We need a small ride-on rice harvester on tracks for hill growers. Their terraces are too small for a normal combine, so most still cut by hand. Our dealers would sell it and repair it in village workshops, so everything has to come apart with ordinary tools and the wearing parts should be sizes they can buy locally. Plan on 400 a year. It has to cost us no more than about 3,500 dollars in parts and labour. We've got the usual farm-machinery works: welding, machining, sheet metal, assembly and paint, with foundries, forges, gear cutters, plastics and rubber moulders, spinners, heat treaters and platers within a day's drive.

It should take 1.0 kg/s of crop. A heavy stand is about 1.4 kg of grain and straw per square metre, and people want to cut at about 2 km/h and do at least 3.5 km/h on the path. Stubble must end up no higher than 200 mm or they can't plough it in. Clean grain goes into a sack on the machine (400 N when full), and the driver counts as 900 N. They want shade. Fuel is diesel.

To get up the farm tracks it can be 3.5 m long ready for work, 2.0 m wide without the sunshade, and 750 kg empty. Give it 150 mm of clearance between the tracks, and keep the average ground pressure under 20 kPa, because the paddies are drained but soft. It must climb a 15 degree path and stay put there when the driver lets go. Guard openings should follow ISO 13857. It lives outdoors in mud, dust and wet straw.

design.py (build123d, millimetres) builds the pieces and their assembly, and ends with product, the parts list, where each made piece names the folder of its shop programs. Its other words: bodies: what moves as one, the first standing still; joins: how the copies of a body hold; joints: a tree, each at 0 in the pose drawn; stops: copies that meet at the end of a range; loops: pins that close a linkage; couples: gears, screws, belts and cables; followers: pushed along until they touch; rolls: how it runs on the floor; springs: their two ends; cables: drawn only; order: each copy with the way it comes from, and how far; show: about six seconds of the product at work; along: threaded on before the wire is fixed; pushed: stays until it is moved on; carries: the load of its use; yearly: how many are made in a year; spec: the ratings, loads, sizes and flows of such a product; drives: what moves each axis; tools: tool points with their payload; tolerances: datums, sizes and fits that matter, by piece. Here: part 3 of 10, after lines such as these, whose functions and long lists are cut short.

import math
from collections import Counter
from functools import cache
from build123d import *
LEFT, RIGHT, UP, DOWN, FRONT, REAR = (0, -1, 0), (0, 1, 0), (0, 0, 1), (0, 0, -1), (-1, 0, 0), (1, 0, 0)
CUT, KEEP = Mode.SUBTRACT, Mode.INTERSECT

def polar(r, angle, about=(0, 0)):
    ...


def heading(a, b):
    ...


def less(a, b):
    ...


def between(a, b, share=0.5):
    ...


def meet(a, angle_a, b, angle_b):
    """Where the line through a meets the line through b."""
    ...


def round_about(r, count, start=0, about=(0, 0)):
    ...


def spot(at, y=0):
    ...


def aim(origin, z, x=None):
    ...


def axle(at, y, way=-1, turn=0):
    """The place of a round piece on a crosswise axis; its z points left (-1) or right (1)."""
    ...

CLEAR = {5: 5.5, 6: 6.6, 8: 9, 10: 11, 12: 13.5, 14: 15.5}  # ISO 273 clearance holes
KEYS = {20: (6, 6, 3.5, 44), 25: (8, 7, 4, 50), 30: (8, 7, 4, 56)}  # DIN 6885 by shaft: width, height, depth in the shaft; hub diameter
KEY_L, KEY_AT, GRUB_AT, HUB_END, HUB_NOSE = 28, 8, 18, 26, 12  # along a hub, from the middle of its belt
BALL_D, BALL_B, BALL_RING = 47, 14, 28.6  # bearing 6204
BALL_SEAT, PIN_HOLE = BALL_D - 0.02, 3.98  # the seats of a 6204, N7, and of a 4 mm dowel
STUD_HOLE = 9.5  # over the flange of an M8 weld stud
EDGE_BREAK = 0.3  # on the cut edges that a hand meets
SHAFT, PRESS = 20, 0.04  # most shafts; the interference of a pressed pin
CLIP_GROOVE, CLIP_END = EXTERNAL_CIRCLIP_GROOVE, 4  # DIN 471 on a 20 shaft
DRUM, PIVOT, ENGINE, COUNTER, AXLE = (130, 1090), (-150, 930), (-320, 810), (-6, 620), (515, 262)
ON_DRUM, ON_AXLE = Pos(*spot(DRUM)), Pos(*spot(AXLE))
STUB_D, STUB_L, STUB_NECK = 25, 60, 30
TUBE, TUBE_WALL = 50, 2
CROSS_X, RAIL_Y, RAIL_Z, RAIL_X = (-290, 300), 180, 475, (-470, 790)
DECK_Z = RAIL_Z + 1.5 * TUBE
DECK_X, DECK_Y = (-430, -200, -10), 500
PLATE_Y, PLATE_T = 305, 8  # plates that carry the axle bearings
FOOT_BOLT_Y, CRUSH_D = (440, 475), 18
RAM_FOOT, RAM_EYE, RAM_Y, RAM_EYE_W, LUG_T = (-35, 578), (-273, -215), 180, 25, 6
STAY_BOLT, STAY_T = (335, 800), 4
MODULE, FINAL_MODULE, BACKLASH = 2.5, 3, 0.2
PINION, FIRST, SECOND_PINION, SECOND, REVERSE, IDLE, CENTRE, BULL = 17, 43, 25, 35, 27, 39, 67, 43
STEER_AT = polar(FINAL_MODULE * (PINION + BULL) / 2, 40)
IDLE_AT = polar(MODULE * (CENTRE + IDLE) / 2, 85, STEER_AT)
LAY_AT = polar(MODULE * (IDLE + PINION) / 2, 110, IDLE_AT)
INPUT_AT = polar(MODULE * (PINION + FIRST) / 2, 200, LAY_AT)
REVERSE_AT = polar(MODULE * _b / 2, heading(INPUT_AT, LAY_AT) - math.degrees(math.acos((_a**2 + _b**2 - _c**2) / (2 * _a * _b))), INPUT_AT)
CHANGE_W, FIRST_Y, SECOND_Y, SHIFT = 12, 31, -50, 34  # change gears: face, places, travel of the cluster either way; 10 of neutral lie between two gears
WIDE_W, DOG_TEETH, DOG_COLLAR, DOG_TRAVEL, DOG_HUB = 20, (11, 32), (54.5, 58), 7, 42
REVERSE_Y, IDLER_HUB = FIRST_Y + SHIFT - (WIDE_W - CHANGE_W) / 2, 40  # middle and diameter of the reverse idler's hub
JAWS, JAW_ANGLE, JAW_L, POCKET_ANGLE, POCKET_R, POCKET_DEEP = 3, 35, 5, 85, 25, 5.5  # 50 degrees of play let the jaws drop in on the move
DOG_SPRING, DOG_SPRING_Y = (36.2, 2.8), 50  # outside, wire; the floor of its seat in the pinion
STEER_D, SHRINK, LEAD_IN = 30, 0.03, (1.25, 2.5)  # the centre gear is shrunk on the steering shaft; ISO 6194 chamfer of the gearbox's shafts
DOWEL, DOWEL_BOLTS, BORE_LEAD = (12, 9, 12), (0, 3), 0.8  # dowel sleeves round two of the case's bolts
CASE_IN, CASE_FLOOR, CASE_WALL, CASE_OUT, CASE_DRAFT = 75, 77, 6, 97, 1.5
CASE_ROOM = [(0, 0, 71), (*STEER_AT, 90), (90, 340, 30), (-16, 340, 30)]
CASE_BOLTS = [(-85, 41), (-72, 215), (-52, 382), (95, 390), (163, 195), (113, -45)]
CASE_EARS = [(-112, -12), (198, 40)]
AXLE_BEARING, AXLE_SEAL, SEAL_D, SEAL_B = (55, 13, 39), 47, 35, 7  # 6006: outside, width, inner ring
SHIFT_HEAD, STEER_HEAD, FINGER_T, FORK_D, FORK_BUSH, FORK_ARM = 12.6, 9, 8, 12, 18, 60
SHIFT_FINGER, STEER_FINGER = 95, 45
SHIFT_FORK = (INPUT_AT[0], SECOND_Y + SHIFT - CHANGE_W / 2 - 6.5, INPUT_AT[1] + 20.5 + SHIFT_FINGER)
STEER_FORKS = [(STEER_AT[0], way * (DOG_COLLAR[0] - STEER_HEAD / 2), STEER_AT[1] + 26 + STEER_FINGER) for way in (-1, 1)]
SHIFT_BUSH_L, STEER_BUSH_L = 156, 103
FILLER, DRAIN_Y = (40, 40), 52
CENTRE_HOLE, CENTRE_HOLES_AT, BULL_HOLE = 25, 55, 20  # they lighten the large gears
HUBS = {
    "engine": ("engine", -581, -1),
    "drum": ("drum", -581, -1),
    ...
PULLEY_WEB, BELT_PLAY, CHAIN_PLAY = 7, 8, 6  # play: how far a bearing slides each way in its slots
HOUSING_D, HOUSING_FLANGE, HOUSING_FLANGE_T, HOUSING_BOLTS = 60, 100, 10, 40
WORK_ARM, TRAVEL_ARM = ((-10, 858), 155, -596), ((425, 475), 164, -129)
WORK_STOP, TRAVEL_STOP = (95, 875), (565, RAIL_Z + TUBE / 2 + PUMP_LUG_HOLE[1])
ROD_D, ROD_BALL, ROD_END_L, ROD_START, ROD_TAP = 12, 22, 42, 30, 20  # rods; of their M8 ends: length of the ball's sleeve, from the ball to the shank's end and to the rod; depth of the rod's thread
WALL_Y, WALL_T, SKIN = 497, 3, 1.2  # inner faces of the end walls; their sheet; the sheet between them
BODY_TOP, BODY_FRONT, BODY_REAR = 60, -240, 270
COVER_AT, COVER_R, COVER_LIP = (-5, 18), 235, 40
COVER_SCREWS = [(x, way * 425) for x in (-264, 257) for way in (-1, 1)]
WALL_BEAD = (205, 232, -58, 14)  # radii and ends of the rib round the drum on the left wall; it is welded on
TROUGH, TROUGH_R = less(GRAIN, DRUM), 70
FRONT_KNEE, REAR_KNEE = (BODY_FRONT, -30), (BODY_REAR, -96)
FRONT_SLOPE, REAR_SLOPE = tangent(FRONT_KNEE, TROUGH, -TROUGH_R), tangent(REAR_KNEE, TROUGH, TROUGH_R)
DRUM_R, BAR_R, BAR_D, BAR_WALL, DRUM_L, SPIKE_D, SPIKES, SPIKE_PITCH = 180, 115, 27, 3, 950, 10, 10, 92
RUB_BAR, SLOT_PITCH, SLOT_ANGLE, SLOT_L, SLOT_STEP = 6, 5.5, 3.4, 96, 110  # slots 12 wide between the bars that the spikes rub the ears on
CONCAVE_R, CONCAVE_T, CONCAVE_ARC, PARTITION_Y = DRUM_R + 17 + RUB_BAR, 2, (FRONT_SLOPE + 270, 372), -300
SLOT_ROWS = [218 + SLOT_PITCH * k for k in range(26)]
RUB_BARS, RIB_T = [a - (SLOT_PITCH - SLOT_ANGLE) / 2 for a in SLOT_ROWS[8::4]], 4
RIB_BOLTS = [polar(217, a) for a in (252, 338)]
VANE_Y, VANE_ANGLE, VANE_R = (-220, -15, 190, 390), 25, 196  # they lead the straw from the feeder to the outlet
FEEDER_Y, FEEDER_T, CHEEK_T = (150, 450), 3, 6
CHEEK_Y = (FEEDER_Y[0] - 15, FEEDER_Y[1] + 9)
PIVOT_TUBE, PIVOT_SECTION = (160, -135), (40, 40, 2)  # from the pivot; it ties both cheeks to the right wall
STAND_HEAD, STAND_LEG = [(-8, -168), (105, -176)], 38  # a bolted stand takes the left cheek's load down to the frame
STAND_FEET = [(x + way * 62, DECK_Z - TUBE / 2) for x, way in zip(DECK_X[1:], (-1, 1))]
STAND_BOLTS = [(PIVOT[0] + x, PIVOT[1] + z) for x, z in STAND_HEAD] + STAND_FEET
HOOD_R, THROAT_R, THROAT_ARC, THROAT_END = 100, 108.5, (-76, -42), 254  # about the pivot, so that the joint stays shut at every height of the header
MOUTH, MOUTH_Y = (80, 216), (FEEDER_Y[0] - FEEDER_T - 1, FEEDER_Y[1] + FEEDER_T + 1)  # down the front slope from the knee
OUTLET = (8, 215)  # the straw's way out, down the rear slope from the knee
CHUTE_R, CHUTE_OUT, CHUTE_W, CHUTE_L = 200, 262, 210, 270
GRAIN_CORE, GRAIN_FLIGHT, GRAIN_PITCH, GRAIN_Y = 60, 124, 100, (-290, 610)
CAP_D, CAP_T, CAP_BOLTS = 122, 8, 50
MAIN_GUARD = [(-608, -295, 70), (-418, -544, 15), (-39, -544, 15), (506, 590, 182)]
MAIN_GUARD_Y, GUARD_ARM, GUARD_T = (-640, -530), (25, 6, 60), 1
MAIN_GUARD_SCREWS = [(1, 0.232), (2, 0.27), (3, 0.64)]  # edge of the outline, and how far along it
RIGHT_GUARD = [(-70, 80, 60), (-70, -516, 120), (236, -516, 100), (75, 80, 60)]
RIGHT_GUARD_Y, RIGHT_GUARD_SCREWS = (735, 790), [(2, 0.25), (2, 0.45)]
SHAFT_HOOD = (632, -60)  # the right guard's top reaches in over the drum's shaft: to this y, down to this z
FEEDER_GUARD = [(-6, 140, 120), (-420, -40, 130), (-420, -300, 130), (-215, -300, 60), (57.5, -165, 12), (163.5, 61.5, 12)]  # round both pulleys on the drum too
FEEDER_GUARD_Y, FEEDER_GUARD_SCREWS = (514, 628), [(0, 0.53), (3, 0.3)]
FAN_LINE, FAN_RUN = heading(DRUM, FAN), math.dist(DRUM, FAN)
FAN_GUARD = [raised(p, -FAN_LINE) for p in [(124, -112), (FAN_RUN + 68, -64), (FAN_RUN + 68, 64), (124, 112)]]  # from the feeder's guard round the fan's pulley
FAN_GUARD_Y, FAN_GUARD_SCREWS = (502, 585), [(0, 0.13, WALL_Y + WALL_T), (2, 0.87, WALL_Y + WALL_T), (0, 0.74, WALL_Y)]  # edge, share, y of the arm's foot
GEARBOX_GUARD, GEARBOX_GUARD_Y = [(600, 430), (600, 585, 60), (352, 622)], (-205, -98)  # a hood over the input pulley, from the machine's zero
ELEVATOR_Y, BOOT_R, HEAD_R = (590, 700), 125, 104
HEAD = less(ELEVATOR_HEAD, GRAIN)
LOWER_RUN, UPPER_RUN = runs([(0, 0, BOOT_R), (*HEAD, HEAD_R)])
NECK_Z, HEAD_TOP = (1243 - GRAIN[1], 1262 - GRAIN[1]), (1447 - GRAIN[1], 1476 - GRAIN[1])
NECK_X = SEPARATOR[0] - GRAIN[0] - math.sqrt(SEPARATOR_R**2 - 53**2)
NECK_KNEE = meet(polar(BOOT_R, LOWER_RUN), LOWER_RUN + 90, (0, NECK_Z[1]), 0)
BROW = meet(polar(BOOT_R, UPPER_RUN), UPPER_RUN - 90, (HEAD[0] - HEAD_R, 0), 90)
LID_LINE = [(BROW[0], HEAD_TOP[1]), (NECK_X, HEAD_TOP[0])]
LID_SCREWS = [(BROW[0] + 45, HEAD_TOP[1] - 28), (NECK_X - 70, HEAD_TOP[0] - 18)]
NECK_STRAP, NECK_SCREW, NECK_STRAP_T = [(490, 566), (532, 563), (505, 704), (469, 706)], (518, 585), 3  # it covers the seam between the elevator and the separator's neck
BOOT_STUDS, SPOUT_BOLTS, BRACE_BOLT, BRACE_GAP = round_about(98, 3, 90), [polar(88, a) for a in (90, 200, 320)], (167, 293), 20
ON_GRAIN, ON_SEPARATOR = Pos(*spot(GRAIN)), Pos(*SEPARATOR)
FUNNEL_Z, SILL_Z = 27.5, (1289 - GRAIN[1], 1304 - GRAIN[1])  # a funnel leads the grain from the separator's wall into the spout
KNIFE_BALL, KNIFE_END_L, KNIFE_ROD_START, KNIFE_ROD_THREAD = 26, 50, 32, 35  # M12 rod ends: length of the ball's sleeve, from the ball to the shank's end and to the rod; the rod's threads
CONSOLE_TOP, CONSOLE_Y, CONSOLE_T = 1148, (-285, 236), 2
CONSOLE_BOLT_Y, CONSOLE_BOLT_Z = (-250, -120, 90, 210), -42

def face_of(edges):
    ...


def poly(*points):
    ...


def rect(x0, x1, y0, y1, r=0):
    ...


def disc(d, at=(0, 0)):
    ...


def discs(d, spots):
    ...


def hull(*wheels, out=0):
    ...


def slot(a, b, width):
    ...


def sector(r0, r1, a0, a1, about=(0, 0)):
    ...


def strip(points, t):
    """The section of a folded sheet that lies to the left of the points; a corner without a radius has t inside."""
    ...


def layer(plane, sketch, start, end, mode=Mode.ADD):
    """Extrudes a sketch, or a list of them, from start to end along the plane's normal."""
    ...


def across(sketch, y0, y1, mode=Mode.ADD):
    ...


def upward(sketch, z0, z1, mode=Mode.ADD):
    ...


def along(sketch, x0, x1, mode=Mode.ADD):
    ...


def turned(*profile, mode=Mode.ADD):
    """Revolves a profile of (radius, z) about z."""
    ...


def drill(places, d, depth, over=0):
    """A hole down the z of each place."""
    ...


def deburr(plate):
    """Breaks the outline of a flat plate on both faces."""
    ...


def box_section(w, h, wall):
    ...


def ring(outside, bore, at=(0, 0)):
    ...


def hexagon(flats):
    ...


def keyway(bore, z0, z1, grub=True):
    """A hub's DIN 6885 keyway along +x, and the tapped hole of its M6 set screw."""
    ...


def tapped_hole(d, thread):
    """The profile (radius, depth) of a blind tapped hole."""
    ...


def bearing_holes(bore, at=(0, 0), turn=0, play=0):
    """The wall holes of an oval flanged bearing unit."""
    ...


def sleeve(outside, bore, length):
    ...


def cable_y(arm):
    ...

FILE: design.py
# ---- Gearbox


def gear_outline(module, teeth):
    """Involute teeth of 20 degrees, one of them on +x."""
    pitch = module * teeth / 2
    base, root, tip = pitch * math.cos(math.radians(20)), pitch - 1.25 * module, pitch + module
    involute = lambda r: math.sqrt((r / base) ** 2 - 1) - math.acos(base / r)
    half = lambda r: math.degrees((math.pi * module - BACKLASH) / 4 / pitch + involute(pitch) - involute(max(r, base)))
    start, edges = max(base, root), []
    for k in range(teeth):
        mid = 360 * k / teeth
        rising, falling = ([polar(r, mid + way * half(r)) for r in (start, 0.6 * start + 0.4 * tip, tip)] for way in (-1, 1))
        foot, heel, following = polar(root, mid - half(root)), polar(root, mid + half(root)), polar(root, mid + 360 / teeth - half(root))
        edges += [Edge.make_line(foot, rising[0]), Edge.make_line(falling[0], heel)] if base > root else []
        edges += [Edge.make_three_point_arc(*rising), Edge.make_three_point_arc(rising[2], polar(tip, mid), falling[2]), Edge.make_three_point_arc(*falling[::-1]), Edge.make_three_point_arc(heel, polar(root, mid + 180 / teeth), following)]
    return face_of(edges)


def bore_through(d, z0, z1):
    turned((0, z0), (d / 2 + 0.5, z0), (d / 2, z0 + 0.5), (d / 2, z1 - 0.5), (d / 2 + 0.5, z1), (0, z1), mode=CUT)


def lay_gear(teeth, width, z0, z1):
    """A keyed gear about z = 0, whose hub runs from z0 to z1 and spaces it from its neighbours."""
    with BuildPart() as gear:
        upward(gear_outline(MODULE, teeth), -width / 2, width / 2)
        upward(disc(32), z0, z1)
        bore_through(SHAFT, z0, z1)
        keyway(SHAFT, z0, z1, False)
    return gear.part


def make_second_gear():
    return lay_gear(SECOND, CHANGE_W, -CASE_IN - SECOND_Y + 1, -WIDE_W / 2 - SECOND_Y)


def make_lay_pinion():
    return lay_gear(PINION, WIDE_W, -WIDE_W / 2, WIDE_W / 2)


def make_first_gear():
    return lay_gear(FIRST, CHANGE_W, WIDE_W / 2 - FIRST_Y, SHIFT - CHANGE_W / 2)


def make_reverse_gear():
    return lay_gear(SECOND, CHANGE_W, -CHANGE_W / 2, CASE_IN - FIRST_Y - SHIFT - 1)


def cluster_gears():
    return [(MODULE, teeth, y - CHANGE_W / 2, y + CHANGE_W / 2) for teeth, y in ((PINION, FIRST_Y), (SECOND_PINION, SECOND_Y + SHIFT))]


def make_cluster_gear():
    z0, z1 = SHIFT_FORK[1] - 10.5, FIRST_Y + CHANGE_W / 2
    with BuildPart() as cluster:
        for module, teeth, start, end in cluster_gears():
            upward(gear_outline(module, teeth), start, end)
        upward(disc(32), z0, z1)
        upward(disc(55), z0, z0 + 4)
        bore_through(SHAFT + 0.06, z0, z1)
        keyway(SHAFT, z0, z1, False)
    return cluster.part


def idle_gear(teeth, width):
    """Its hub is as long as its bush, and the teeth are flush with the top."""
    with BuildPart() as gear:
        upward(gear_outline(MODULE, teeth), WIDE_W / 2 - width, WIDE_W / 2)
        upward(disc(IDLER_HUB), -WIDE_W / 2, WIDE_W / 2)
        bore_through(26, -WIDE_W / 2, WIDE_W / 2)
    return gear.part


def make_idle_gear():
    return idle_gear(IDLE, WIDE_W)


def make_reverse_idler():
    return idle_gear(REVERSE, CHANGE_W)


def gear_pin(z0, z1):
    """A pin with a circlip groove on each side of a gear at z = 0."""
    r, low, a = SHAFT / 2, CLIP_GROOVE / 2, WIDE_W / 2 + 0.2
    with BuildPart() as pin:
        turned((0, z0), (r - 0.6, z0), (r, z0 + 0.6), (r, -a - 1.3), (low, -a - 1.3), (low, -a), (r, -a), (r, a), (low, a), (low, a + 1.3), (r, a + 1.3), (r, z1 - 0.6), (r - 0.6, z1), (0, z1))
    return pin.part


def make_idle_pin():
    return gear_pin(-89, 89)


def make_reverse_pin():
    return gear_pin(-WIDE_W / 2 - CLIP_END, 89 - REVERSE_Y)


def pocket_angles():
    """Each pocket lies with one flank against its jaw."""
    return [(a - JAW_ANGLE / 2 - 0.2, a - JAW_ANGLE / 2 - 0.2 + POCKET_ANGLE) for a in range(0, 360, 360 // JAWS)]


def jaw_pockets():
    pockets = [sector(STEER_D / 2 - 4, POCKET_R, *angles) for angles in pocket_angles()]
    return [pocket.fillet_2d(3, pocket.vertices().sort_by_distance((0, 0, 0))[2:]) for pocket in pockets]


def centre_gear_blank():
    half = WIDE_W / 2
    with BuildPart() as gear:
        upward(gear_outline(MODULE, CENTRE), -half, half)
        bore_through(STEER_D - SHRINK, -half, half)
    return gear.part


def make_centre_gear():
    half = WIDE_W / 2
    with BuildPart() as gear:
        add(centre_gear_blank())
        upward(jaw_pockets(), half - POCKET_DEEP, half, CUT)
        upward(jaw_pockets(), -half, POCKET_DEEP - half, CUT)
        upward(discs(CENTRE_HOLE, round_about(CENTRE_HOLES_AT, 9)), -half, half, CUT)
    return gear.part


def dog_pinion_blank():
    tips = WIDE_W / 2 - JAW_L
    with BuildPart() as pinion:
        upward(gear_outline(FINAL_MODULE, PINION), *DOG_TEETH)
        upward(disc(DOG_HUB), tips, DOG_COLLAR[1])
        upward(disc(56), *DOG_COLLAR)
        upward(disc(DOG_SPRING[0] + 0.8), DOG_SPRING_Y, DOG_COLLAR[1], CUT)
        bore_through(STEER_D + 0.06, tips, DOG_SPRING_Y)
    return pinion.part


def jaw_gaps():
    return [(a + JAW_ANGLE / 2, a + 360 / JAWS - JAW_ANGLE / 2) for a in range(0, 360, 360 // JAWS)]


@cache
def make_dog_pinion():
    with BuildPart() as pinion:
        add(dog_pinion_blank())
        upward([sector(10, DOG_HUB, *angles) for angles in jaw_gaps()], 0, WIDE_W / 2, CUT)
    return pinion.part


@cache
def make_dog_spring():
    return sleeve(DOG_SPRING[0], DOG_SPRING[0] - 2 * DOG_SPRING[1], CASE_IN - DOG_SPRING_Y)


def bull_teeth():
    return [y - HUBS["right bull"][1] for y in (DOG_TEETH[0], DOG_TEETH[1] + 2)]


@cache
def make_bull_gear():
    z0, z1 = bull_teeth()
    with BuildPart() as gear:
        upward(gear_outline(FINAL_MODULE, BULL), z0, z1)
        turned((0, z1), (KEYS[30][3] / 2, z1), (KEYS[30][3] / 2, HUB_END - 2), (19.2, HUB_END - 2), (19.2, HUB_END), (0, HUB_END))
        bore_through(30, z0, HUB_END)
        keyway(30, z0, HUB_END)
        upward(discs(BULL_HOLE, round_about(43, 6, 30)), z0, z1, CUT)
    return gear.part


def case_seats(way):
    """The bores of the left (1) or right (-1) half: place, boss, then (diameter, depth from the joint) of each step.
    Every bearing's bore runs through, so that an anvil backs the inner ring as its shaft is pressed in; a seal or an end cap then shuts it."""
    small = [(BALL_SEAT, CASE_IN + BALL_B), (SEAL_D, CASE_OUT + 1)]
    large = [(AXLE_BEARING[0] - 0.02, CASE_IN + AXLE_BEARING[1]), (AXLE_SEAL, CASE_OUT + 1)]
    seats = [((0, 0), 72, large), (STEER_AT, 72, large), (IDLE_AT, 36, [(SHAFT - PRESS, 90)]), (INPUT_AT, 62, small), (LAY_AT, 62, small)]
    return seats + ([] if way > 0 else [(REVERSE_AT, 36, [(SHAFT - PRESS, 90)])])


def case_lugs(way):
    """The lugs of the flange: place, radius, and the heading toward the wall."""
    lugs = [(bolt, 12) for bolt in CASE_BOLTS] + [(ear, 17) for ear in CASE_EARS if way < 0]
    return [(centre, r, heading(centre, (40, min(max(centre[1], 30), 330)))) for centre, r in lugs]


def case_bolts(way):
    """The holes of the flange; flange sealant closes the joint."""
    return [(CLEAR[8], at) for at in CASE_BOLTS] + [(CLEAR[12], ear) for ear in CASE_EARS if way < 0]


def dowel_seats(way):
    """Diameter, depth and places; the sleeves are pressed into the left half."""
    return DOWEL[0] + (-0.02 if way > 0 else 0.05), DOWEL[2] / 2 + 0.5, [CASE_BOLTS[k] for k in DOWEL_BOLTS]


def bore_mouths(way):
    """Place, diameter and depth of each bore's mouth that has a lead-in."""
    seats = case_seats(way)
    return [(at, steps[0][0], CASE_FLOOR) for at, _, steps in seats] + [(at, steps[-1][0], CASE_OUT) for at, _, steps in seats if steps[-1][1] > CASE_OUT]


def case_room(way, start):
    """The hollow of one half, from a depth before its joint."""
    lean = math.tan(math.radians(CASE_DRAFT))
    with BuildPart() as room:
        extrude(Pos(0, 0, -way * start) * hull(*CASE_ROOM, out=start * lean), amount=start + CASE_FLOOR, dir=(0, 0, way), taper=CASE_DRAFT)
        fillet(room.edges().group_by(Axis.Z)[-1 if way > 0 else 0], 3)
    return room.part


def case_blank(way, stock=0):
    lean, back = math.tan(math.radians(CASE_DRAFT)), CASE_FLOOR + CASE_WALL
    at = lambda depth, face: Pos(0, 0, way * depth) * face
    with BuildPart() as blank:
        edges_at = lambda depth: blank.edges().filter_by_position(Axis.Z, way * depth - 0.1, way * depth + 0.1)
        box = loft([at(depth, hull(*CASE_ROOM, out=CASE_WALL - depth * lean)) for depth in (-stock, back)], ruled=True)
        for centre, r, inward in case_lugs(way):
            loft([at(depth, slot(centre, polar(45, inward, centre), 2 * (r - depth * lean))) for depth in (-stock, 12)], ruled=True)
        fillet([root for root in edges_at(12) if box.distance_to(root @ 0.5) < 0.1], 2)
        for centre, boss, _ in case_seats(way):
            loft([at(depth, disc(boss - 2 * (depth - CASE_FLOOR) * 0.05, centre)) for depth in (CASE_FLOOR + 2, CASE_OUT)], ruled=True)
        fillet(edges_at(back), 3)
        add(case_room(way, stock + 1), mode=CUT)
    return blank.part


def case_half(way):
    with BuildPart() as half:
        add(case_blank(way))
        for centre, _, steps in case_seats(way):
            for d, depth in steps:
                upward(disc(d, centre), *sorted((way * (CASE_FLOOR - 1), way * depth)), CUT)
        upward([disc(d, at) for d, at in case_bolts(way)], -13, 13, CUT)
        d, depth, spots = dowel_seats(way)
        upward(discs(d, spots), -depth, depth, CUT)
        for centre, d, depth in bore_mouths(way):
            inward = way * (BORE_LEAD if depth == CASE_FLOOR else -BORE_LEAD)
            loft([Pos(0, 0, way * depth) * disc(d + 2 * BORE_LEAD, centre), Pos(0, 0, way * depth + inward) * disc(d, centre)], mode=CUT)
        if way < 0:
            drill([aim((FILLER[0], 380, -FILLER[1]), RIGHT), aim((0, -CASE_ROOM[0][2] - CASE_WALL - 3, -DRAIN_Y), LEFT)], 16, 16)
        for x, y, z in [STEER_FORKS[way < 0]] + [SHIFT_FORK] * (way > 0):
            along(disc(FORK_BUSH - PRESS, (z, -y)), x + 10, 200, CUT)
    return half.part


def make_left_gearbox_case():
    return case_half(1)


def make_right_gearbox_case():
    return case_half(-1)


def make_filler_plug():
    with BuildPart() as plug:
        upward(hexagon(22), 0, 12)
        upward(disc(16), -9, 0)
    return plug.part


def make_drain_plug():
    with BuildPart() as plug:
        upward(disc(16), -10, 0)
        upward(hexagon(8), -5, 0, CUT)
    return plug.part


def fork_finger(length, head):
    with BuildPart() as finger:
        upward([hull((0, 0, 13), (length - 12, 0, 3)), rect(length - 14, length, -3, 3), disc(head, (length, 0))], -FINGER_T / 2, FINGER_T / 2)
        upward([disc(FORK_D + 0.1), rect(length + 4, length + head, -head, head)], -FINGER_T, FINGER_T, CUT)
        across(disc(PIN_HOLE), -14, 14, CUT)
    return finger.part


def make_shift_finger():
    return fork_finger(SHIFT_FINGER, SHIFT_HEAD)


@cache
def make_steering_finger():
    return fork_finger(STEER_FINGER, STEER_HEAD)


def fork_shaft(bush):
    end = FINGER_T / 2 + bush + 0.6
    with BuildPart() as shaft:
        upward(disc(FORK_D), -FINGER_T / 2 - 2, end + PLATE_T + 3)
        along(disc(PIN_HOLE, (0, end + PLATE_T / 2)), -FORK_D, FORK_D, CUT)
        across(disc(PIN_HOLE), -FORK_D, FORK_D, CUT)
    return shaft.part


def make_shift_fork_shaft():
    return fork_shaft(SHIFT_BUSH_L)


@cache
def make_steering_fork_shaft():
    return fork_shaft(STEER_BUSH_L)


def make_shift_bush():
    return sleeve(FORK_BUSH, FORK_D + 0.2, SHIFT_BUSH_L)


@cache
def make_steering_bush():
    return sleeve(FORK_BUSH, FORK_D + 0.2, STEER_BUSH_L)


@cache
def make_fork_arm():
    with BuildPart() as arm:
        upward(hull((0, 0, 13), (0, FORK_ARM, 11)), 0, PLATE_T)
        upward([disc(FORK_D + 0.1), disc(8, (0, FORK_ARM))], 0, PLATE_T, CUT)
        along(disc(PIN_HOLE, (0, PLATE_T / 2)), -14, 14, CUT)
    return arm.part


def fork_place(fork):
    """z runs rearward along the fork's shaft, x down its finger."""
    return ON_AXLE * aim(fork, REAR, DOWN)


def fork_arm_places():
    return [fork_place(fork) * Pos(0, 0, FINGER_T / 2 + bush + 0.6) * Rot(0, 0, turn) for fork, bush, turn in ((SHIFT_FORK, SHIFT_BUSH_L, 180), (STEER_FORKS[0], STEER_BUSH_L, 0), (STEER_FORKS[1], STEER_BUSH_L, 0))]


def gearbox_bearings():
    return [ON_AXLE * axle(at, way * CASE_IN, way) for at in (INPUT_AT, LAY_AT) for way in (-1, 1)]


def axle_bearings():
    """The 6006 of the axles, then those of the steering shaft."""
    return [ON_AXLE * axle(at, way * CASE_IN, way) for at in ((0, 0), STEER_AT) for way in (-1, 1)]


@cache
def make_rod_end_body():
    with BuildPart() as body:
        across(disc(24), -3, 3)
        turned((0, 9), (2.9, 9), (4, 16), (4, ROD_END_L), (0, ROD_END_L))
        Sphere(8.05, mode=CUT)
    return body.part


@cache
def make_rod_end_ball():
    with BuildPart() as ball:
        Sphere(8)
        upward(disc(10.5), -ROD_BALL / 2, ROD_BALL / 2)
        upward(disc(8.05), -ROD_BALL, ROD_BALL, CUT)
    return ball.part


@cache
def make_knife_rod_end_body():
    with BuildPart() as body:
        across(disc(36), -6, 6)
        turned((0, 13), (5.5, 13), (8.75, 20), (8.75, 42), (11, 43.5), (11, KNIFE_END_L), (0, KNIFE_END_L))
        upward(disc(ROD_D), KNIFE_ROD_START - 4, KNIFE_END_L, CUT)
        Sphere(12.75, mode=CUT)
    return body.part


@cache
def make_knife_rod_end_ball():
    with BuildPart() as ball:
        Sphere(12.7)
        upward(disc(16), -KNIFE_BALL / 2, KNIFE_BALL / 2)
        upward(disc(12.05), -KNIFE_BALL, KNIFE_BALL, CUT)
    return ball.part


# ---- Thresher


def rear_slope(down):
    """A plane on the outside of the hopper's rear slope: x down the slope, y to the right."""
    return Plane(spot(polar(down, REAR_SLOPE, REAR_KNEE)), spot(polar(1, REAR_SLOPE)), spot(polar(1, REAR_SLOPE + 90)))


def hopper_section(inset=0):
    r = TROUGH_R - inset
    front, rear = polar(r, FRONT_SLOPE - 90, TROUGH), polar(r, REAR_SLOPE + 90, TROUGH)
    x0, x1 = BODY_FRONT + inset, BODY_REAR - inset
    return [(x0, BODY_TOP), meet((x0, 0), 90, front, FRONT_SLOPE), (*meet(front, FRONT_SLOPE, rear, REAR_SLOPE), r), meet((x1, 0), 90, rear, REAR_SLOPE), (x1, BODY_TOP)]


def end_wall(holes=()):
    foot = DECK_Z + LUG_T - DRUM[1]
    _, _, bottom, knee, top = hopper_section(-4)
    with BuildPart() as wall:
        across([poly((BODY_FRONT - 6, BODY_TOP), (BODY_FRONT - 6, -35), (-200, -115), bottom, knee, top), poly((-200, -115), (-215, foot), (-55, foot), (20, -420), (0, -115))], 0, WALL_T)
        across([slot((0, 0), (0, BODY_TOP), 40), *bearing_holes(30), *holes], 0, WALL_T, CUT)
    return wall.part


def make_left_wall():
    return end_wall([disc(HOUSING_D + 0.5, TROUGH), *discs(CLEAR[6], round_about(CAP_BOLTS, 3, 90, TROUGH)), *bearing_holes(SHAFT, less(COUNTER, DRUM)), disc(STUB_D + 0.2, less(WORK_ARM[0], DRUM))])


def make_wall_rib():
    with BuildPart() as rib:
        across(sector(*WALL_BEAD), -2, 0)
    return rib.part


def make_right_wall():
    with BuildPart() as wall:
        add(end_wall())
        across(disc(204, TROUGH), 0, WALL_T)
        across([disc(2 * TROUGH_R - 4, TROUGH), *discs(CLEAR[8], [*RIB_BOLTS, *[(TROUGH[0] + x, TROUGH[1] + z) for x, z in SPOUT_BOLTS]]), disc(CLEAR[12], (TROUGH[0] + BRACE_BOLT[0], TROUGH[1] + BRACE_BOLT[1]))], 0, WALL_T, CUT)
    return wall.part


@cache
def make_thresher_foot():
    with BuildPart() as foot:
        upward(rect(-45, 45, FOOT_BOLT_Y[0] - 18, WALL_Y + WALL_T, 5), 0, LUG_T)
        upward(discs(CLEAR[10], [(0, y) for y in FOOT_BOLT_Y]), 0, LUG_T, CUT)
    return foot.part


def make_front_sheet():
    with BuildPart() as sheet:
        across(strip([(BODY_FRONT - COVER_LIP - 4, BODY_TOP - SKIN), (BODY_FRONT, BODY_TOP - SKIN), FRONT_KNEE, polar(TROUGH_R, FRONT_SLOPE - 90, TROUGH)], SKIN), -WALL_Y, WALL_Y)
        slope = Pos(*FRONT_KNEE) * Rot(0, 0, FRONT_SLOPE)
        across(slope * rect(*MOUTH, -5, 5), *MOUTH_Y, CUT)
        across(slope * rect(MOUTH[1] - 4, MOUTH[1] + 2, -5, 5), CHEEK_Y[0] + CHEEK_T - 0.5, CHEEK_Y[1] + 0.5, CUT)  # the throat's floor passes here
        upward(discs(CLEAR[8], COVER_SCREWS[:2]), BODY_TOP - 5, BODY_TOP, CUT)
    return sheet.part


def make_trough():
    with BuildPart() as trough:
        across(sector(TROUGH_R - SKIN, TROUGH_R, FRONT_SLOPE - 90, REAR_SLOPE + 90), -WALL_Y, WALL_Y)
    return trough.part


def make_rear_sheet():
    with BuildPart() as sheet:
        across(strip([polar(TROUGH_R, REAR_SLOPE + 90, TROUGH), REAR_KNEE, (BODY_REAR, BODY_TOP), (BODY_REAR - 44, BODY_TOP)], SKIN), -WALL_Y, WALL_Y)
        layer(rear_slope(0), rect(*OUTLET, 4 - WALL_Y, PARTITION_Y - 5, 6), -5, 5, CUT)
        upward(discs(CLEAR[8], COVER_SCREWS[2:]), BODY_TOP - 5, BODY_TOP, CUT)
        along(discs(CLEAR[8], [(y, CONSOLE_TOP - DRUM[1] + CONSOLE_BOLT_Z) for y in CONSOLE_BOLT_Y]), BODY_REAR - 5, BODY_REAR, CUT)
    return sheet.part


def make_partition():
    with BuildPart() as partition:
        across(poly(*hopper_section(SKIN + 0.1)) & rect(-300, 300, -500, -20), -2, 0)
        across([disc(2 * (CONCAVE_R + CONCAVE_T + 1)), disc(2 * TROUGH_R, TROUGH), *discs(CLEAR[8], RIB_BOLTS)], -2, 0, CUT)
    return partition.part


def straw_floor_line():
    return meet(FRONT_KNEE, FRONT_SLOPE, (0, -238), -15), polar(OUTLET[1], REAR_SLOPE, REAR_KNEE)


def make_straw_floor():
    front, rear = straw_floor_line()
    with BuildPart() as floor:
        across(strip([polar(2.25, heading(front, rear), front), polar(1.65, heading(rear, front), rear)], SKIN), -WALL_Y, PARTITION_Y - 2)
    return floor.part


def throat_line():
    """The upper face of the throat's floor, from the concave forward."""
    pivot = less(PIVOT, DRUM)
    front, rear = (polar(THROAT_R, a, pivot) for a in THROAT_ARC)
    corner = meet(front, THROAT_ARC[0] + 90, rear, THROAT_ARC[1] + 90)
    return [polar(CONCAVE_R, THROAT_END), polar(12, THROAT_ARC[1] + 90, rear), (*corner, THROAT_R), polar(-6, THROAT_ARC[0] + 90, front)]


def make_throat_floor():
    with BuildPart() as floor:
        across(strip(throat_line(), 2), CHEEK_Y[0] + CHEEK_T, CHEEK_Y[1])
    return floor.part


def lead_in():
    """The concave's front runs straight up to the front sheet, so that no crop gets behind it."""
    start = polar(CONCAVE_R, CONCAVE_ARC[0])
    return meet(start, FRONT_SLOPE, (BODY_FRONT + SKIN + CONCAVE_T, 0), 90), start


@cache
def make_throat_side():
    """It shuts the mouth off from the grain hopper."""
    end, ridge, *_ = throat_line()
    sheet = polar(SKIN, FRONT_SLOPE + 90, polar(MOUTH[0] - 15, FRONT_SLOPE, FRONT_KNEE))
    back = polar(CONCAVE_R + CONCAVE_T + 0.3, CONCAVE_ARC[0])
    with BuildPart() as side:
        across(poly(sheet, meet(sheet, FRONT_SLOPE, end, heading(end, ridge)), end, back, meet(back, FRONT_SLOPE, sheet, FRONT_SLOPE + 90)), 0, 2)
        across([disc(2 * math.hypot(*back)), disc(2 * THROAT_R - 2, less(PIVOT, DRUM))], 0, 2, CUT)
    return side.part


@cache
def make_pivot_cheek():
    knee, half = less(FRONT_KNEE, less(PIVOT, DRUM)), PIVOT_SECTION[0] / 2 + 0.2
    with BuildPart() as cheek:
        across(poly(polar(8, FRONT_SLOPE, knee), (-62, 62, 40), (-62, -60, 40), (-30, -192, 20), (150, -200, 30), polar(329, FRONT_SLOPE, knee)), 0, CHEEK_T)
        across([disc(HOUSING_D + 0.2), *discs(8, round_about(HOUSING_BOLTS, 3, 90)), *discs(CLEAR[12], STAND_HEAD), Pos(*PIVOT_TUBE) * rect(-half, half, -half, half, 4), slot((5, -108), (50, -132), 44)], 0, CHEEK_T, CUT)
    return cheek.part


def make_pivot_tube():
    with BuildPart() as tube:
        across(box_section(*PIVOT_SECTION), CHEEK_Y[0], WALL_Y)
    return tube.part


def make_pivot_stand():
    front, rear, front_foot, rear_foot = (less(at, PIVOT) for at in STAND_BOLTS)
    with BuildPart() as stand:
        across([slot(a, b, STAND_LEG) for a, b in ((front, front_foot), (front, rear), (rear, rear_foot))], -CHEEK_T, 0)
        across(discs(CLEAR[12], [front, rear, front_foot, rear_foot]), -CHEEK_T, 0, CUT)
    return stand.part


@cache
def make_stand_lug():
    reach = DECK_X[1] - TUBE / 2 - STAND_FEET[0][0]
    with BuildPart() as lug:
        across(poly((reach, -TUBE / 2 + 4), (reach, TUBE / 2 - 4), (-20, TUBE / 2 - 4, 18), (-20, -TUBE / 2 + 4, 18)), 0, CHEEK_T)
        across(disc(CLEAR[12]), 0, CHEEK_T, CUT)
    return lug.part


@cache
def make_stay_lug():
    on = meet(less(REAR_KNEE, less(STAY_BOLT, DRUM)), REAR_SLOPE, (0, 0), REAR_SLOPE + 90)
    with BuildPart() as lug:
        across(poly(polar(45, REAR_SLOPE, on), (*polar(30, REAR_SLOPE + 45), 12), (*polar(30, REAR_SLOPE + 135), 12), polar(-45, REAR_SLOPE, on)), 0, LUG_T)
        across(disc(CLEAR[10]), 0, LUG_T, CUT)
    return lug.part

def make_chute_shell():
    with BuildPart() as shell:
        along(strip([(0, 0), (0, CHUTE_OUT, CHUTE_R), (-CHUTE_W, CHUTE_OUT)], SKIN), 0, CHUTE_L)
    return shell.part


@cache
def make_chute_end():
    with BuildPart() as end:
        along(poly((-CHUTE_W, 0), (0, 0), (0, CHUTE_OUT, CHUTE_R), (-CHUTE_W, CHUTE_OUT)), 0, SKIN)
    return end.part


def make_drum_cover():
    r, lift = COVER_R, BODY_TOP - COVER_AT[1]
    start = math.degrees(math.asin((lift + 2 * SKIN) / (r + SKIN)))
    foot = polar(r + SKIN, start)
    with BuildPart() as cover:
        for way in (-1, 1):
            corner = (way * foot[0], foot[1])
            across([sector(SKIN, 2 * SKIN, *((180 + start, 270) if way > 0 else (270, 360 - start)), corner), rect(*sorted((corner[0], corner[0] + way * COVER_LIP)), lift, lift + SKIN)], -WALL_Y, WALL_Y)
        across(sector(r - SKIN, r, start, 180 - start), -WALL_Y, WALL_Y)
        upward(discs(CLEAR[8], [(x - COVER_AT[0], y) for x, y in COVER_SCREWS]), lift, lift + SKIN, CUT)
    return cover.part


def cover_end_section():
    """Two raised rings stiffen the end of the cover."""
    return [(0, 0), (128, 0, 12), (140, 6, 12), (168, 6, 12), (180, 12, 12), (COVER_R - 22, 12, 20), (COVER_R + 5, -2.6)]


@cache
def make_cover_end():
    with BuildPart() as end:
        revolve(Plane.XZ * strip(cover_end_section(), SKIN), Axis.Z)
        upward(disc(2 * COVER_R) & rect(-COVER_R, COVER_R, BODY_TOP - COVER_AT[1] + 0.5, COVER_R), -5, 20, KEEP)
    return end.part


@cache
def make_cover_vane():
    """Set askew, it meets the cover and the drum's path in ellipses, which arcs follow."""
    low, stretch = 75, 1 / math.cos(math.radians(VANE_ANGLE))

    def rim(r, centre):
        start = math.degrees(math.asin((low - centre[1]) / r))
        points = [(x * stretch, z) for x, z in (polar(r, start + (180 - 2 * start) * k / 8, centre) for k in range(9))]
        return [Edge.make_three_point_arc(*points[k : k + 3]) for k in range(0, 8, 2)], points[0], points[-1]

    (outer, a, b), (inner, c, d) = rim(COVER_R - SKIN - 0.5, (0, 0)), rim(VANE_R + 4, less((0, 0), COVER_AT))
    with BuildPart() as vane:
        across(face_of([*outer, Edge.make_line(b, d), *inner, Edge.make_line(c, a)]), -0.75, 0.75)
    return vane.part


@cache
def make_wing_screw():
    with BuildPart() as screw:
        turned((0, -16), (4, -16), (4, 0), (8, 0), (6, 10), (0, 10))
        across(poly((-6, 3), (6, 3), (21, 14, 5), (17, 27, 5), (4, 10), (-4, 10), (-17, 27, 5), (-21, 14, 5)), -1.5, 1.5)
    return screw.part


@cache
def make_drum_disc():
    with BuildPart() as plate:
        upward(disc(2 * BAR_R), -2, 2)
        upward([disc(30.2), *discs(BAR_D + 0.2, round_about(BAR_R, 4)), *discs(56, round_about(66, 4, 45))], -2, 2, CUT)
    return plate.part


def spike_places():
    return [SPIKE_PITCH * (k - (SPIKES - 1) / 2 + 0.25) for k in range(SPIKES)]


@cache
def make_drum_bar():
    with BuildPart() as bar:
        upward(ring(BAR_D, BAR_D - 2 * BAR_WALL), -DRUM_L / 2, DRUM_L / 2)
        along(discs(SPIKE_D, [(0, z) for z in spike_places()]), -BAR_D, BAR_D, CUT)
    return bar.part


@cache
def make_spike():
    return sleeve(SPIKE_D, 0, DRUM_R - BAR_R + BAR_D / 2 + 1.5)


def drum_bars():
    """Every other bar is turned end for end, which staggers the spikes."""
    return [axle(polar(BAR_R, 90 * k, DRUM), 0, (-1) ** k, 90 * k) for k in range(4)]


def make_concave():
    y0, y1 = PARTITION_Y, WALL_Y
    top, start = lead_in()
    lip = meet(start, FRONT_SLOPE, polar(MOUTH[0], FRONT_SLOPE, FRONT_KNEE), FRONT_SLOPE + 90)
    with BuildPart() as concave:
        across([sector(CONCAVE_R, CONCAVE_R + CONCAVE_T, *CONCAVE_ARC), strip([start, top], CONCAVE_T)], y0, y1)
        across([sector(CONCAVE_R - 5, CONCAVE_R + 5, CONCAVE_ARC[0], THROAT_END + 0.4), Pos(*lip) * Rot(0, 0, FRONT_SLOPE) * rect(0, 30, -5, 5)], CHEEK_Y[0] + CHEEK_T - 1, CHEEK_Y[1] + 1, CUT)  # the crop comes in here
        for y in range(y0 + 22, y1 - SLOT_L, SLOT_STEP):
            rows = [a for a in SLOT_ROWS if a > THROAT_END + 2 or y + SLOT_L < CHEEK_Y[0] - 10]
            across([sector(CONCAVE_R - 5, CONCAVE_R + 5, a, a + SLOT_ANGLE) for a in rows], y, y + SLOT_L, CUT)
    return concave.part


@cache
def make_rub_bar():
    with BuildPart() as bar:
        Box(RUB_BAR, RUB_BAR, WALL_Y - PARTITION_Y, align=(Align.MAX, Align.CENTER, Align.MIN))
    return bar.part


@cache
def make_concave_rib():
    with BuildPart() as rib:
        across(sector(CONCAVE_R + CONCAVE_T, 232, 246, 346), 0, RIB_T)
        across(discs(CLEAR[8], RIB_BOLTS), 0, RIB_T, CUT)
    return rib.part


def flight(core, outside, pitch, length, left_hand=False):
    """Flat bar, 3 thick, wound on edge round a tube."""
    middle, half = (core + outside) / 4, (outside - core) / 4
    with BuildPart() as wound:
        way = Edge.make_helix(pitch, pitch / 2, middle, lefthand=left_hand)
        piece = Solid.sweep(Plane(way @ 0, REAR, RIGHT) * rect(-half, half, -1.5, 1.5), Wire([way]), is_frenet=True)
        add([Pos(0, 0, k * pitch / 2) * Rot(0, 0, 180 * k) * piece for k in range(round(2 * length / pitch))])
    return wound.part


def make_grain_flight():
    return flight(GRAIN_CORE, GRAIN_FLIGHT, GRAIN_PITCH, GRAIN_Y[1] - GRAIN_Y[0])


def make_grain_auger_tube():
    return sleeve(GRAIN_CORE, GRAIN_CORE - 4, GRAIN_Y[1] - GRAIN_Y[0] + 10)


@cache
def make_grain_auger_disc():
    return sleeve(GRAIN_CORE - 4.2, SHAFT + 0.2, 4)


def make_auger_cap():
    r = BALL_SEAT / 2
    with BuildPart() as cap:
        turned((0, CAP_T), (CAP_D / 2 - 1.5, CAP_T), (CAP_D / 2, CAP_T - 1.5), (CAP_D / 2, 0), (HOUSING_D / 2, 0), (HOUSING_D / 2, -14), (HOUSING_D / 2 - 1, -15), (r + 0.5, -15), (r, -14.5), (r, -1), (18, -1), (18, 3), (0, 3))
        upward(discs(CLEAR[6], round_about(CAP_BOLTS, 3, 90)), 0, CAP_T, CUT)
    return cap.part


# ---- Belt guards


def on_rim(outline, edge, share, y):
    """The place of a screw on the rim of a guard, pointing outward."""
    a, b = outline[edge], outline[(edge + 1) % len(outline)]
    return aim(spot(between(a, b, share), y), spot(polar(1, heading(a, b) - 90)), spot(polar(1, heading(a, b))))


def guard_face(outline, way=-1):
    """It faces left (-1) or right (1); its outer edge is broken by hand when the seam to the rim is dressed."""
    with BuildPart() as face:
        across(poly(*outline), 0, GUARD_T)
        chamfer(face.faces().sort_by(Axis.Y)[0 if way < 0 else -1].edges(), EDGE_BREAK)
    return face.part


def guard_rim(outline, y0, y1, screws, *notches, seam=0.5):
    """A strip rolled round the outline, with its seam on the first edge."""
    start = between(outline[0], outline[1], seam)
    way = heading(outline[0], outline[1])
    with BuildPart() as rim:
        across(strip([polar(0.3, way, start), *outline[1:], outline[0], polar(-0.3, way, start)], GUARD_T), y0, y1)
        drill(screws, CLEAR[6], 4, 2)
        for place, length, depth in notches:
            layer(Plane(place), rect(-length / 2, length / 2, -depth, depth, 4), -4, 2, CUT)  # a belt or the knife passes here
    return rim.part


def main_guard_screws():
    return [on_rim(MAIN_GUARD, edge, share, -WALL_Y - WALL_T - 48) for edge, share in MAIN_GUARD_SCREWS]


def right_guard_screws():
    return [on_rim(RIGHT_GUARD, edge, share, ELEVATOR_Y[1] + 48) * Rot(0, 0, 180) for edge, share in RIGHT_GUARD_SCREWS]


def make_main_guard_face():
    return guard_face(MAIN_GUARD)


def make_main_guard_rim():
    return guard_rim(MAIN_GUARD, MAIN_GUARD_Y[0] + GUARD_T, MAIN_GUARD_Y[1], main_guard_screws())


def make_right_guard_face():
    return guard_face(RIGHT_GUARD, 1)


def make_right_guard_rim():
    rear, square = meet(RIGHT_GUARD[2], heading(*RIGHT_GUARD[2:]), (0, SHAFT_HOOD[1]), 0), heading(*RIGHT_GUARD[2:]) - 90
    with BuildPart() as rim:
        add(guard_rim(RIGHT_GUARD, SHAFT_HOOD[0], RIGHT_GUARD_Y[1] - GUARD_T, right_guard_screws()))
        across(poly((-100, -600), (320, -600), polar(200, square, rear), polar(-9, square, rear), (0, SHAFT_HOOD[1]), (-100, SHAFT_HOOD[1])), SHAFT_HOOD[0], RIGHT_GUARD_Y[0], CUT)
    return rim.part


def feeder_guard_screws():
    return [on_rim(FEEDER_GUARD, edge, share, WALL_Y + WALL_T + 48) * Rot(0, 0, 180) for edge, share in FEEDER_GUARD_SCREWS]


def make_feeder_guard_face():
    with BuildPart() as face:
        add(guard_face(FEEDER_GUARD, 1))
        across(disc(44), 0, GUARD_T, CUT)  # the drum's shaft
    return face.part


def make_feeder_guard_rim():
    return guard_rim(FEEDER_GUARD, FEEDER_GUARD_Y[0], FEEDER_GUARD_Y[1] - GUARD_T, feeder_guard_screws(), (on_rim(FEEDER_GUARD, 4, 0.5, FEEDER_GUARD_Y[0]), 212, 56), seam=0.66)


@cache
def make_guard_arm():
    width, t, length = GUARD_ARM
    with BuildPart() as arm:
        upward(poly((-width / 2, -48), (width / 2, -48), (width / 2, length - 48, 6), (-width / 2, length - 48, 6)), -GUARD_T - t, -GUARD_T)
        upward(disc(6), -GUARD_T - t, 0, CUT)
    return arm.part


def fan_guard_screws():
    return [on_rim(FAN_GUARD, edge, share, foot + 48) * Rot(0, 0, 180) for edge, share, foot in FAN_GUARD_SCREWS]


def make_fan_belt_guard():
    """A tray with three flanges, open toward the feeder's guard."""
    (y0, y1), bend, relief = FAN_GUARD_Y, 2 * GUARD_T, 4
    edges = list(zip(FAN_GUARD, FAN_GUARD[1:]))
    lines = [(polar(bend + 2, heading(a, b) + 90, a), heading(a, b)) for a, b in edges]
    face = [lines[0][0], meet(*lines[0], *lines[1]), meet(*lines[1], *lines[2]), polar(math.dist(*edges[2]), lines[2][1], lines[2][0])]
    brace = TROUGH[0] + BRACE_BOLT[0], TROUGH[1] + BRACE_BOLT[1]
    with BuildPart() as guard:
        across(poly(*face), y1 - GUARD_T, y1)
        for a, b in edges:
            section = Plane(spot(a), spot(polar(1, heading(a, b) + 90)), spot(polar(1, heading(a, b))))
            way = section.y_dir.Y
            layer(section, strip([(0, way * y0), (0, way * y1), (bend + 2, way * y1)][:: -round(way)], GUARD_T), relief + 1, math.dist(a, b) - relief - 1)
        across(slot(brace, polar(-200, FAN_LINE, brace), 29), y1 - GUARD_T, y1, CUT)  # it slides on past the elevator's brace
        drill(fan_guard_screws(), CLEAR[6], 4, 2)
    return guard.part


def gearbox_guard_screws():
    return [on_rim(GEARBOX_GUARD, edge, share, GEARBOX_GUARD_Y[0] + 12) for edge, share in ((0, 0.52), (1, 0.7))]


def make_gearbox_belt_guard():
    (x, low), rail = GEARBOX_GUARD[0], RAIL_Z + TUBE / 2
    with BuildPart() as hood:
        across(strip(GEARBOX_GUARD, GUARD_T), *GEARBOX_GUARD_Y)
        along([rect(GEARBOX_GUARD_Y[0], TUBE / 2 - RAIL_Y + 2, low, rail + 1), disc(16, (cable_y(TRAVEL_ARM), TRAVEL_STOP[1]))], x - 3, x, CUT)  # the frame's rail; the clutch's cable
        drill(gearbox_guard_screws(), CLEAR[6], 4, 2)
    return hood.part


# ---- Elevator, separator and bag frame


def elevator_side(holes):
    low, high = polar(BOOT_R, LOWER_RUN), polar(BOOT_R, UPPER_RUN)
    with BuildPart() as side:
        across([poly(low, NECK_KNEE, (NECK_X, NECK_Z[0]), *LID_LINE[::-1], BROW, high), disc(2 * BOOT_R)], 0, 2)
        across([*holes, *bearing_holes(SHAFT, HEAD, 60, CHAIN_PLAY), *discs(3.9, [*LID_SCREWS, NECK_SCREW])], 0, 2, CUT)
    return side.part


def make_inner_elevator_side():
    return elevator_side([disc(2 * TROUGH_R - 4)])


def make_outer_elevator_side():
    with BuildPart() as side:
        add(elevator_side([disc(165)]))
        deburr(side)
    return side.part


@cache
def make_neck_strap():
    with BuildPart() as strap:
        across(poly(*NECK_STRAP), 0, NECK_STRAP_T)
        across(disc(5.3, NECK_SCREW), 0, NECK_STRAP_T, CUT)
    return strap.part


def neck_screws():
    return [ON_GRAIN * axle(NECK_SCREW, y + way * NECK_STRAP_T, way) for y, way in zip(ELEVATOR_Y, (-1, 1))]


def make_elevator_floor():
    with BuildPart() as floor:
        across(strip([polar(BOOT_R, LOWER_RUN), meet(NECK_KNEE, LOWER_RUN + 90, (0, SILL_Z[1]), 0), (NECK_X, SILL_Z[0])], SKIN), ELEVATOR_Y[0] + 2, ELEVATOR_Y[1] - 2)
    return floor.part


def make_elevator_boot():
    with BuildPart() as boot:
        across(sector(BOOT_R - SKIN, BOOT_R, UPPER_RUN, LOWER_RUN), ELEVATOR_Y[0] + 2, ELEVATOR_Y[1] - 2)
    return boot.part


def make_elevator_back():
    with BuildPart() as back:
        across(strip([(BROW[0], HEAD_TOP[1] - 1), BROW, polar(BOOT_R, UPPER_RUN)], SKIN), ELEVATOR_Y[0] + 2, ELEVATOR_Y[1] - 2)
    return back.part


def lid_plane():
    return Plane(spot(LID_LINE[0]), spot(polar(1, heading(*LID_LINE))), spot(polar(1, heading(*LID_LINE) + 90)))


def make_elevator_lid():
    y0, y1 = ELEVATOR_Y
    section = Plane(lid_plane().origin, RIGHT, lid_plane().x_dir)
    with BuildPart() as lid:
        layer(section, strip([(y0, -38), (y0, SKIN), (y1, SKIN), (y1, -38)], SKIN), -2, math.dist(*LID_LINE) - 16)
        across(discs(5.3, LID_SCREWS), y0 - 5, y1 + 5, CUT)
    return lid.part


@cache
def make_tapping_screw():
    length = 13
    with BuildPart() as screw:
        turned((0, -length), (1, -length), (2.4, 3 - length), (2.4, 0), (4.75, 0), (4.75, 2), (3, 3.7), (0, 3.7))
    return screw.part


@cache
def make_weld_stud():
    with BuildPart() as stud:
        turned((0, 0), (4.5, 0), (4.5, 1), (4, 1), (4, 16), (0, 16))
    return stud.part


def make_grain_tube():
    return sleeve(2 * TROUGH_R, 2 * TROUGH_R - 4, ELEVATOR_Y[0] - WALL_Y - WALL_T - 4)


def make_grain_tube_flange():
    with BuildPart() as flange:
        across(ring(204, 2 * TROUGH_R - 4), 0, 4)
        across(discs(CLEAR[8], SPOUT_BOLTS), 0, 4, CUT)
    return flange.part


def make_elevator_brace():
    length = ELEVATOR_Y[0] - WALL_Y - WALL_T - BRACE_GAP
    with BuildPart() as brace:
        upward(disc(25), 0, length)
        turned(*[(r, length - depth) for r, depth in tapped_hole(12, 26)], mode=CUT)
    return brace.part


def make_brace_spacer():
    """The fan belt goes in and out through the gap that it leaves."""
    return sleeve(25, 13, BRACE_GAP)


def make_boot_plate():
    with BuildPart() as plate:
        across(disc(224), 0, 3)
        across([*bearing_holes(SHAFT), *discs(STUD_HOLE, BOOT_STUDS)], 0, 3, CUT)
    return plate.part
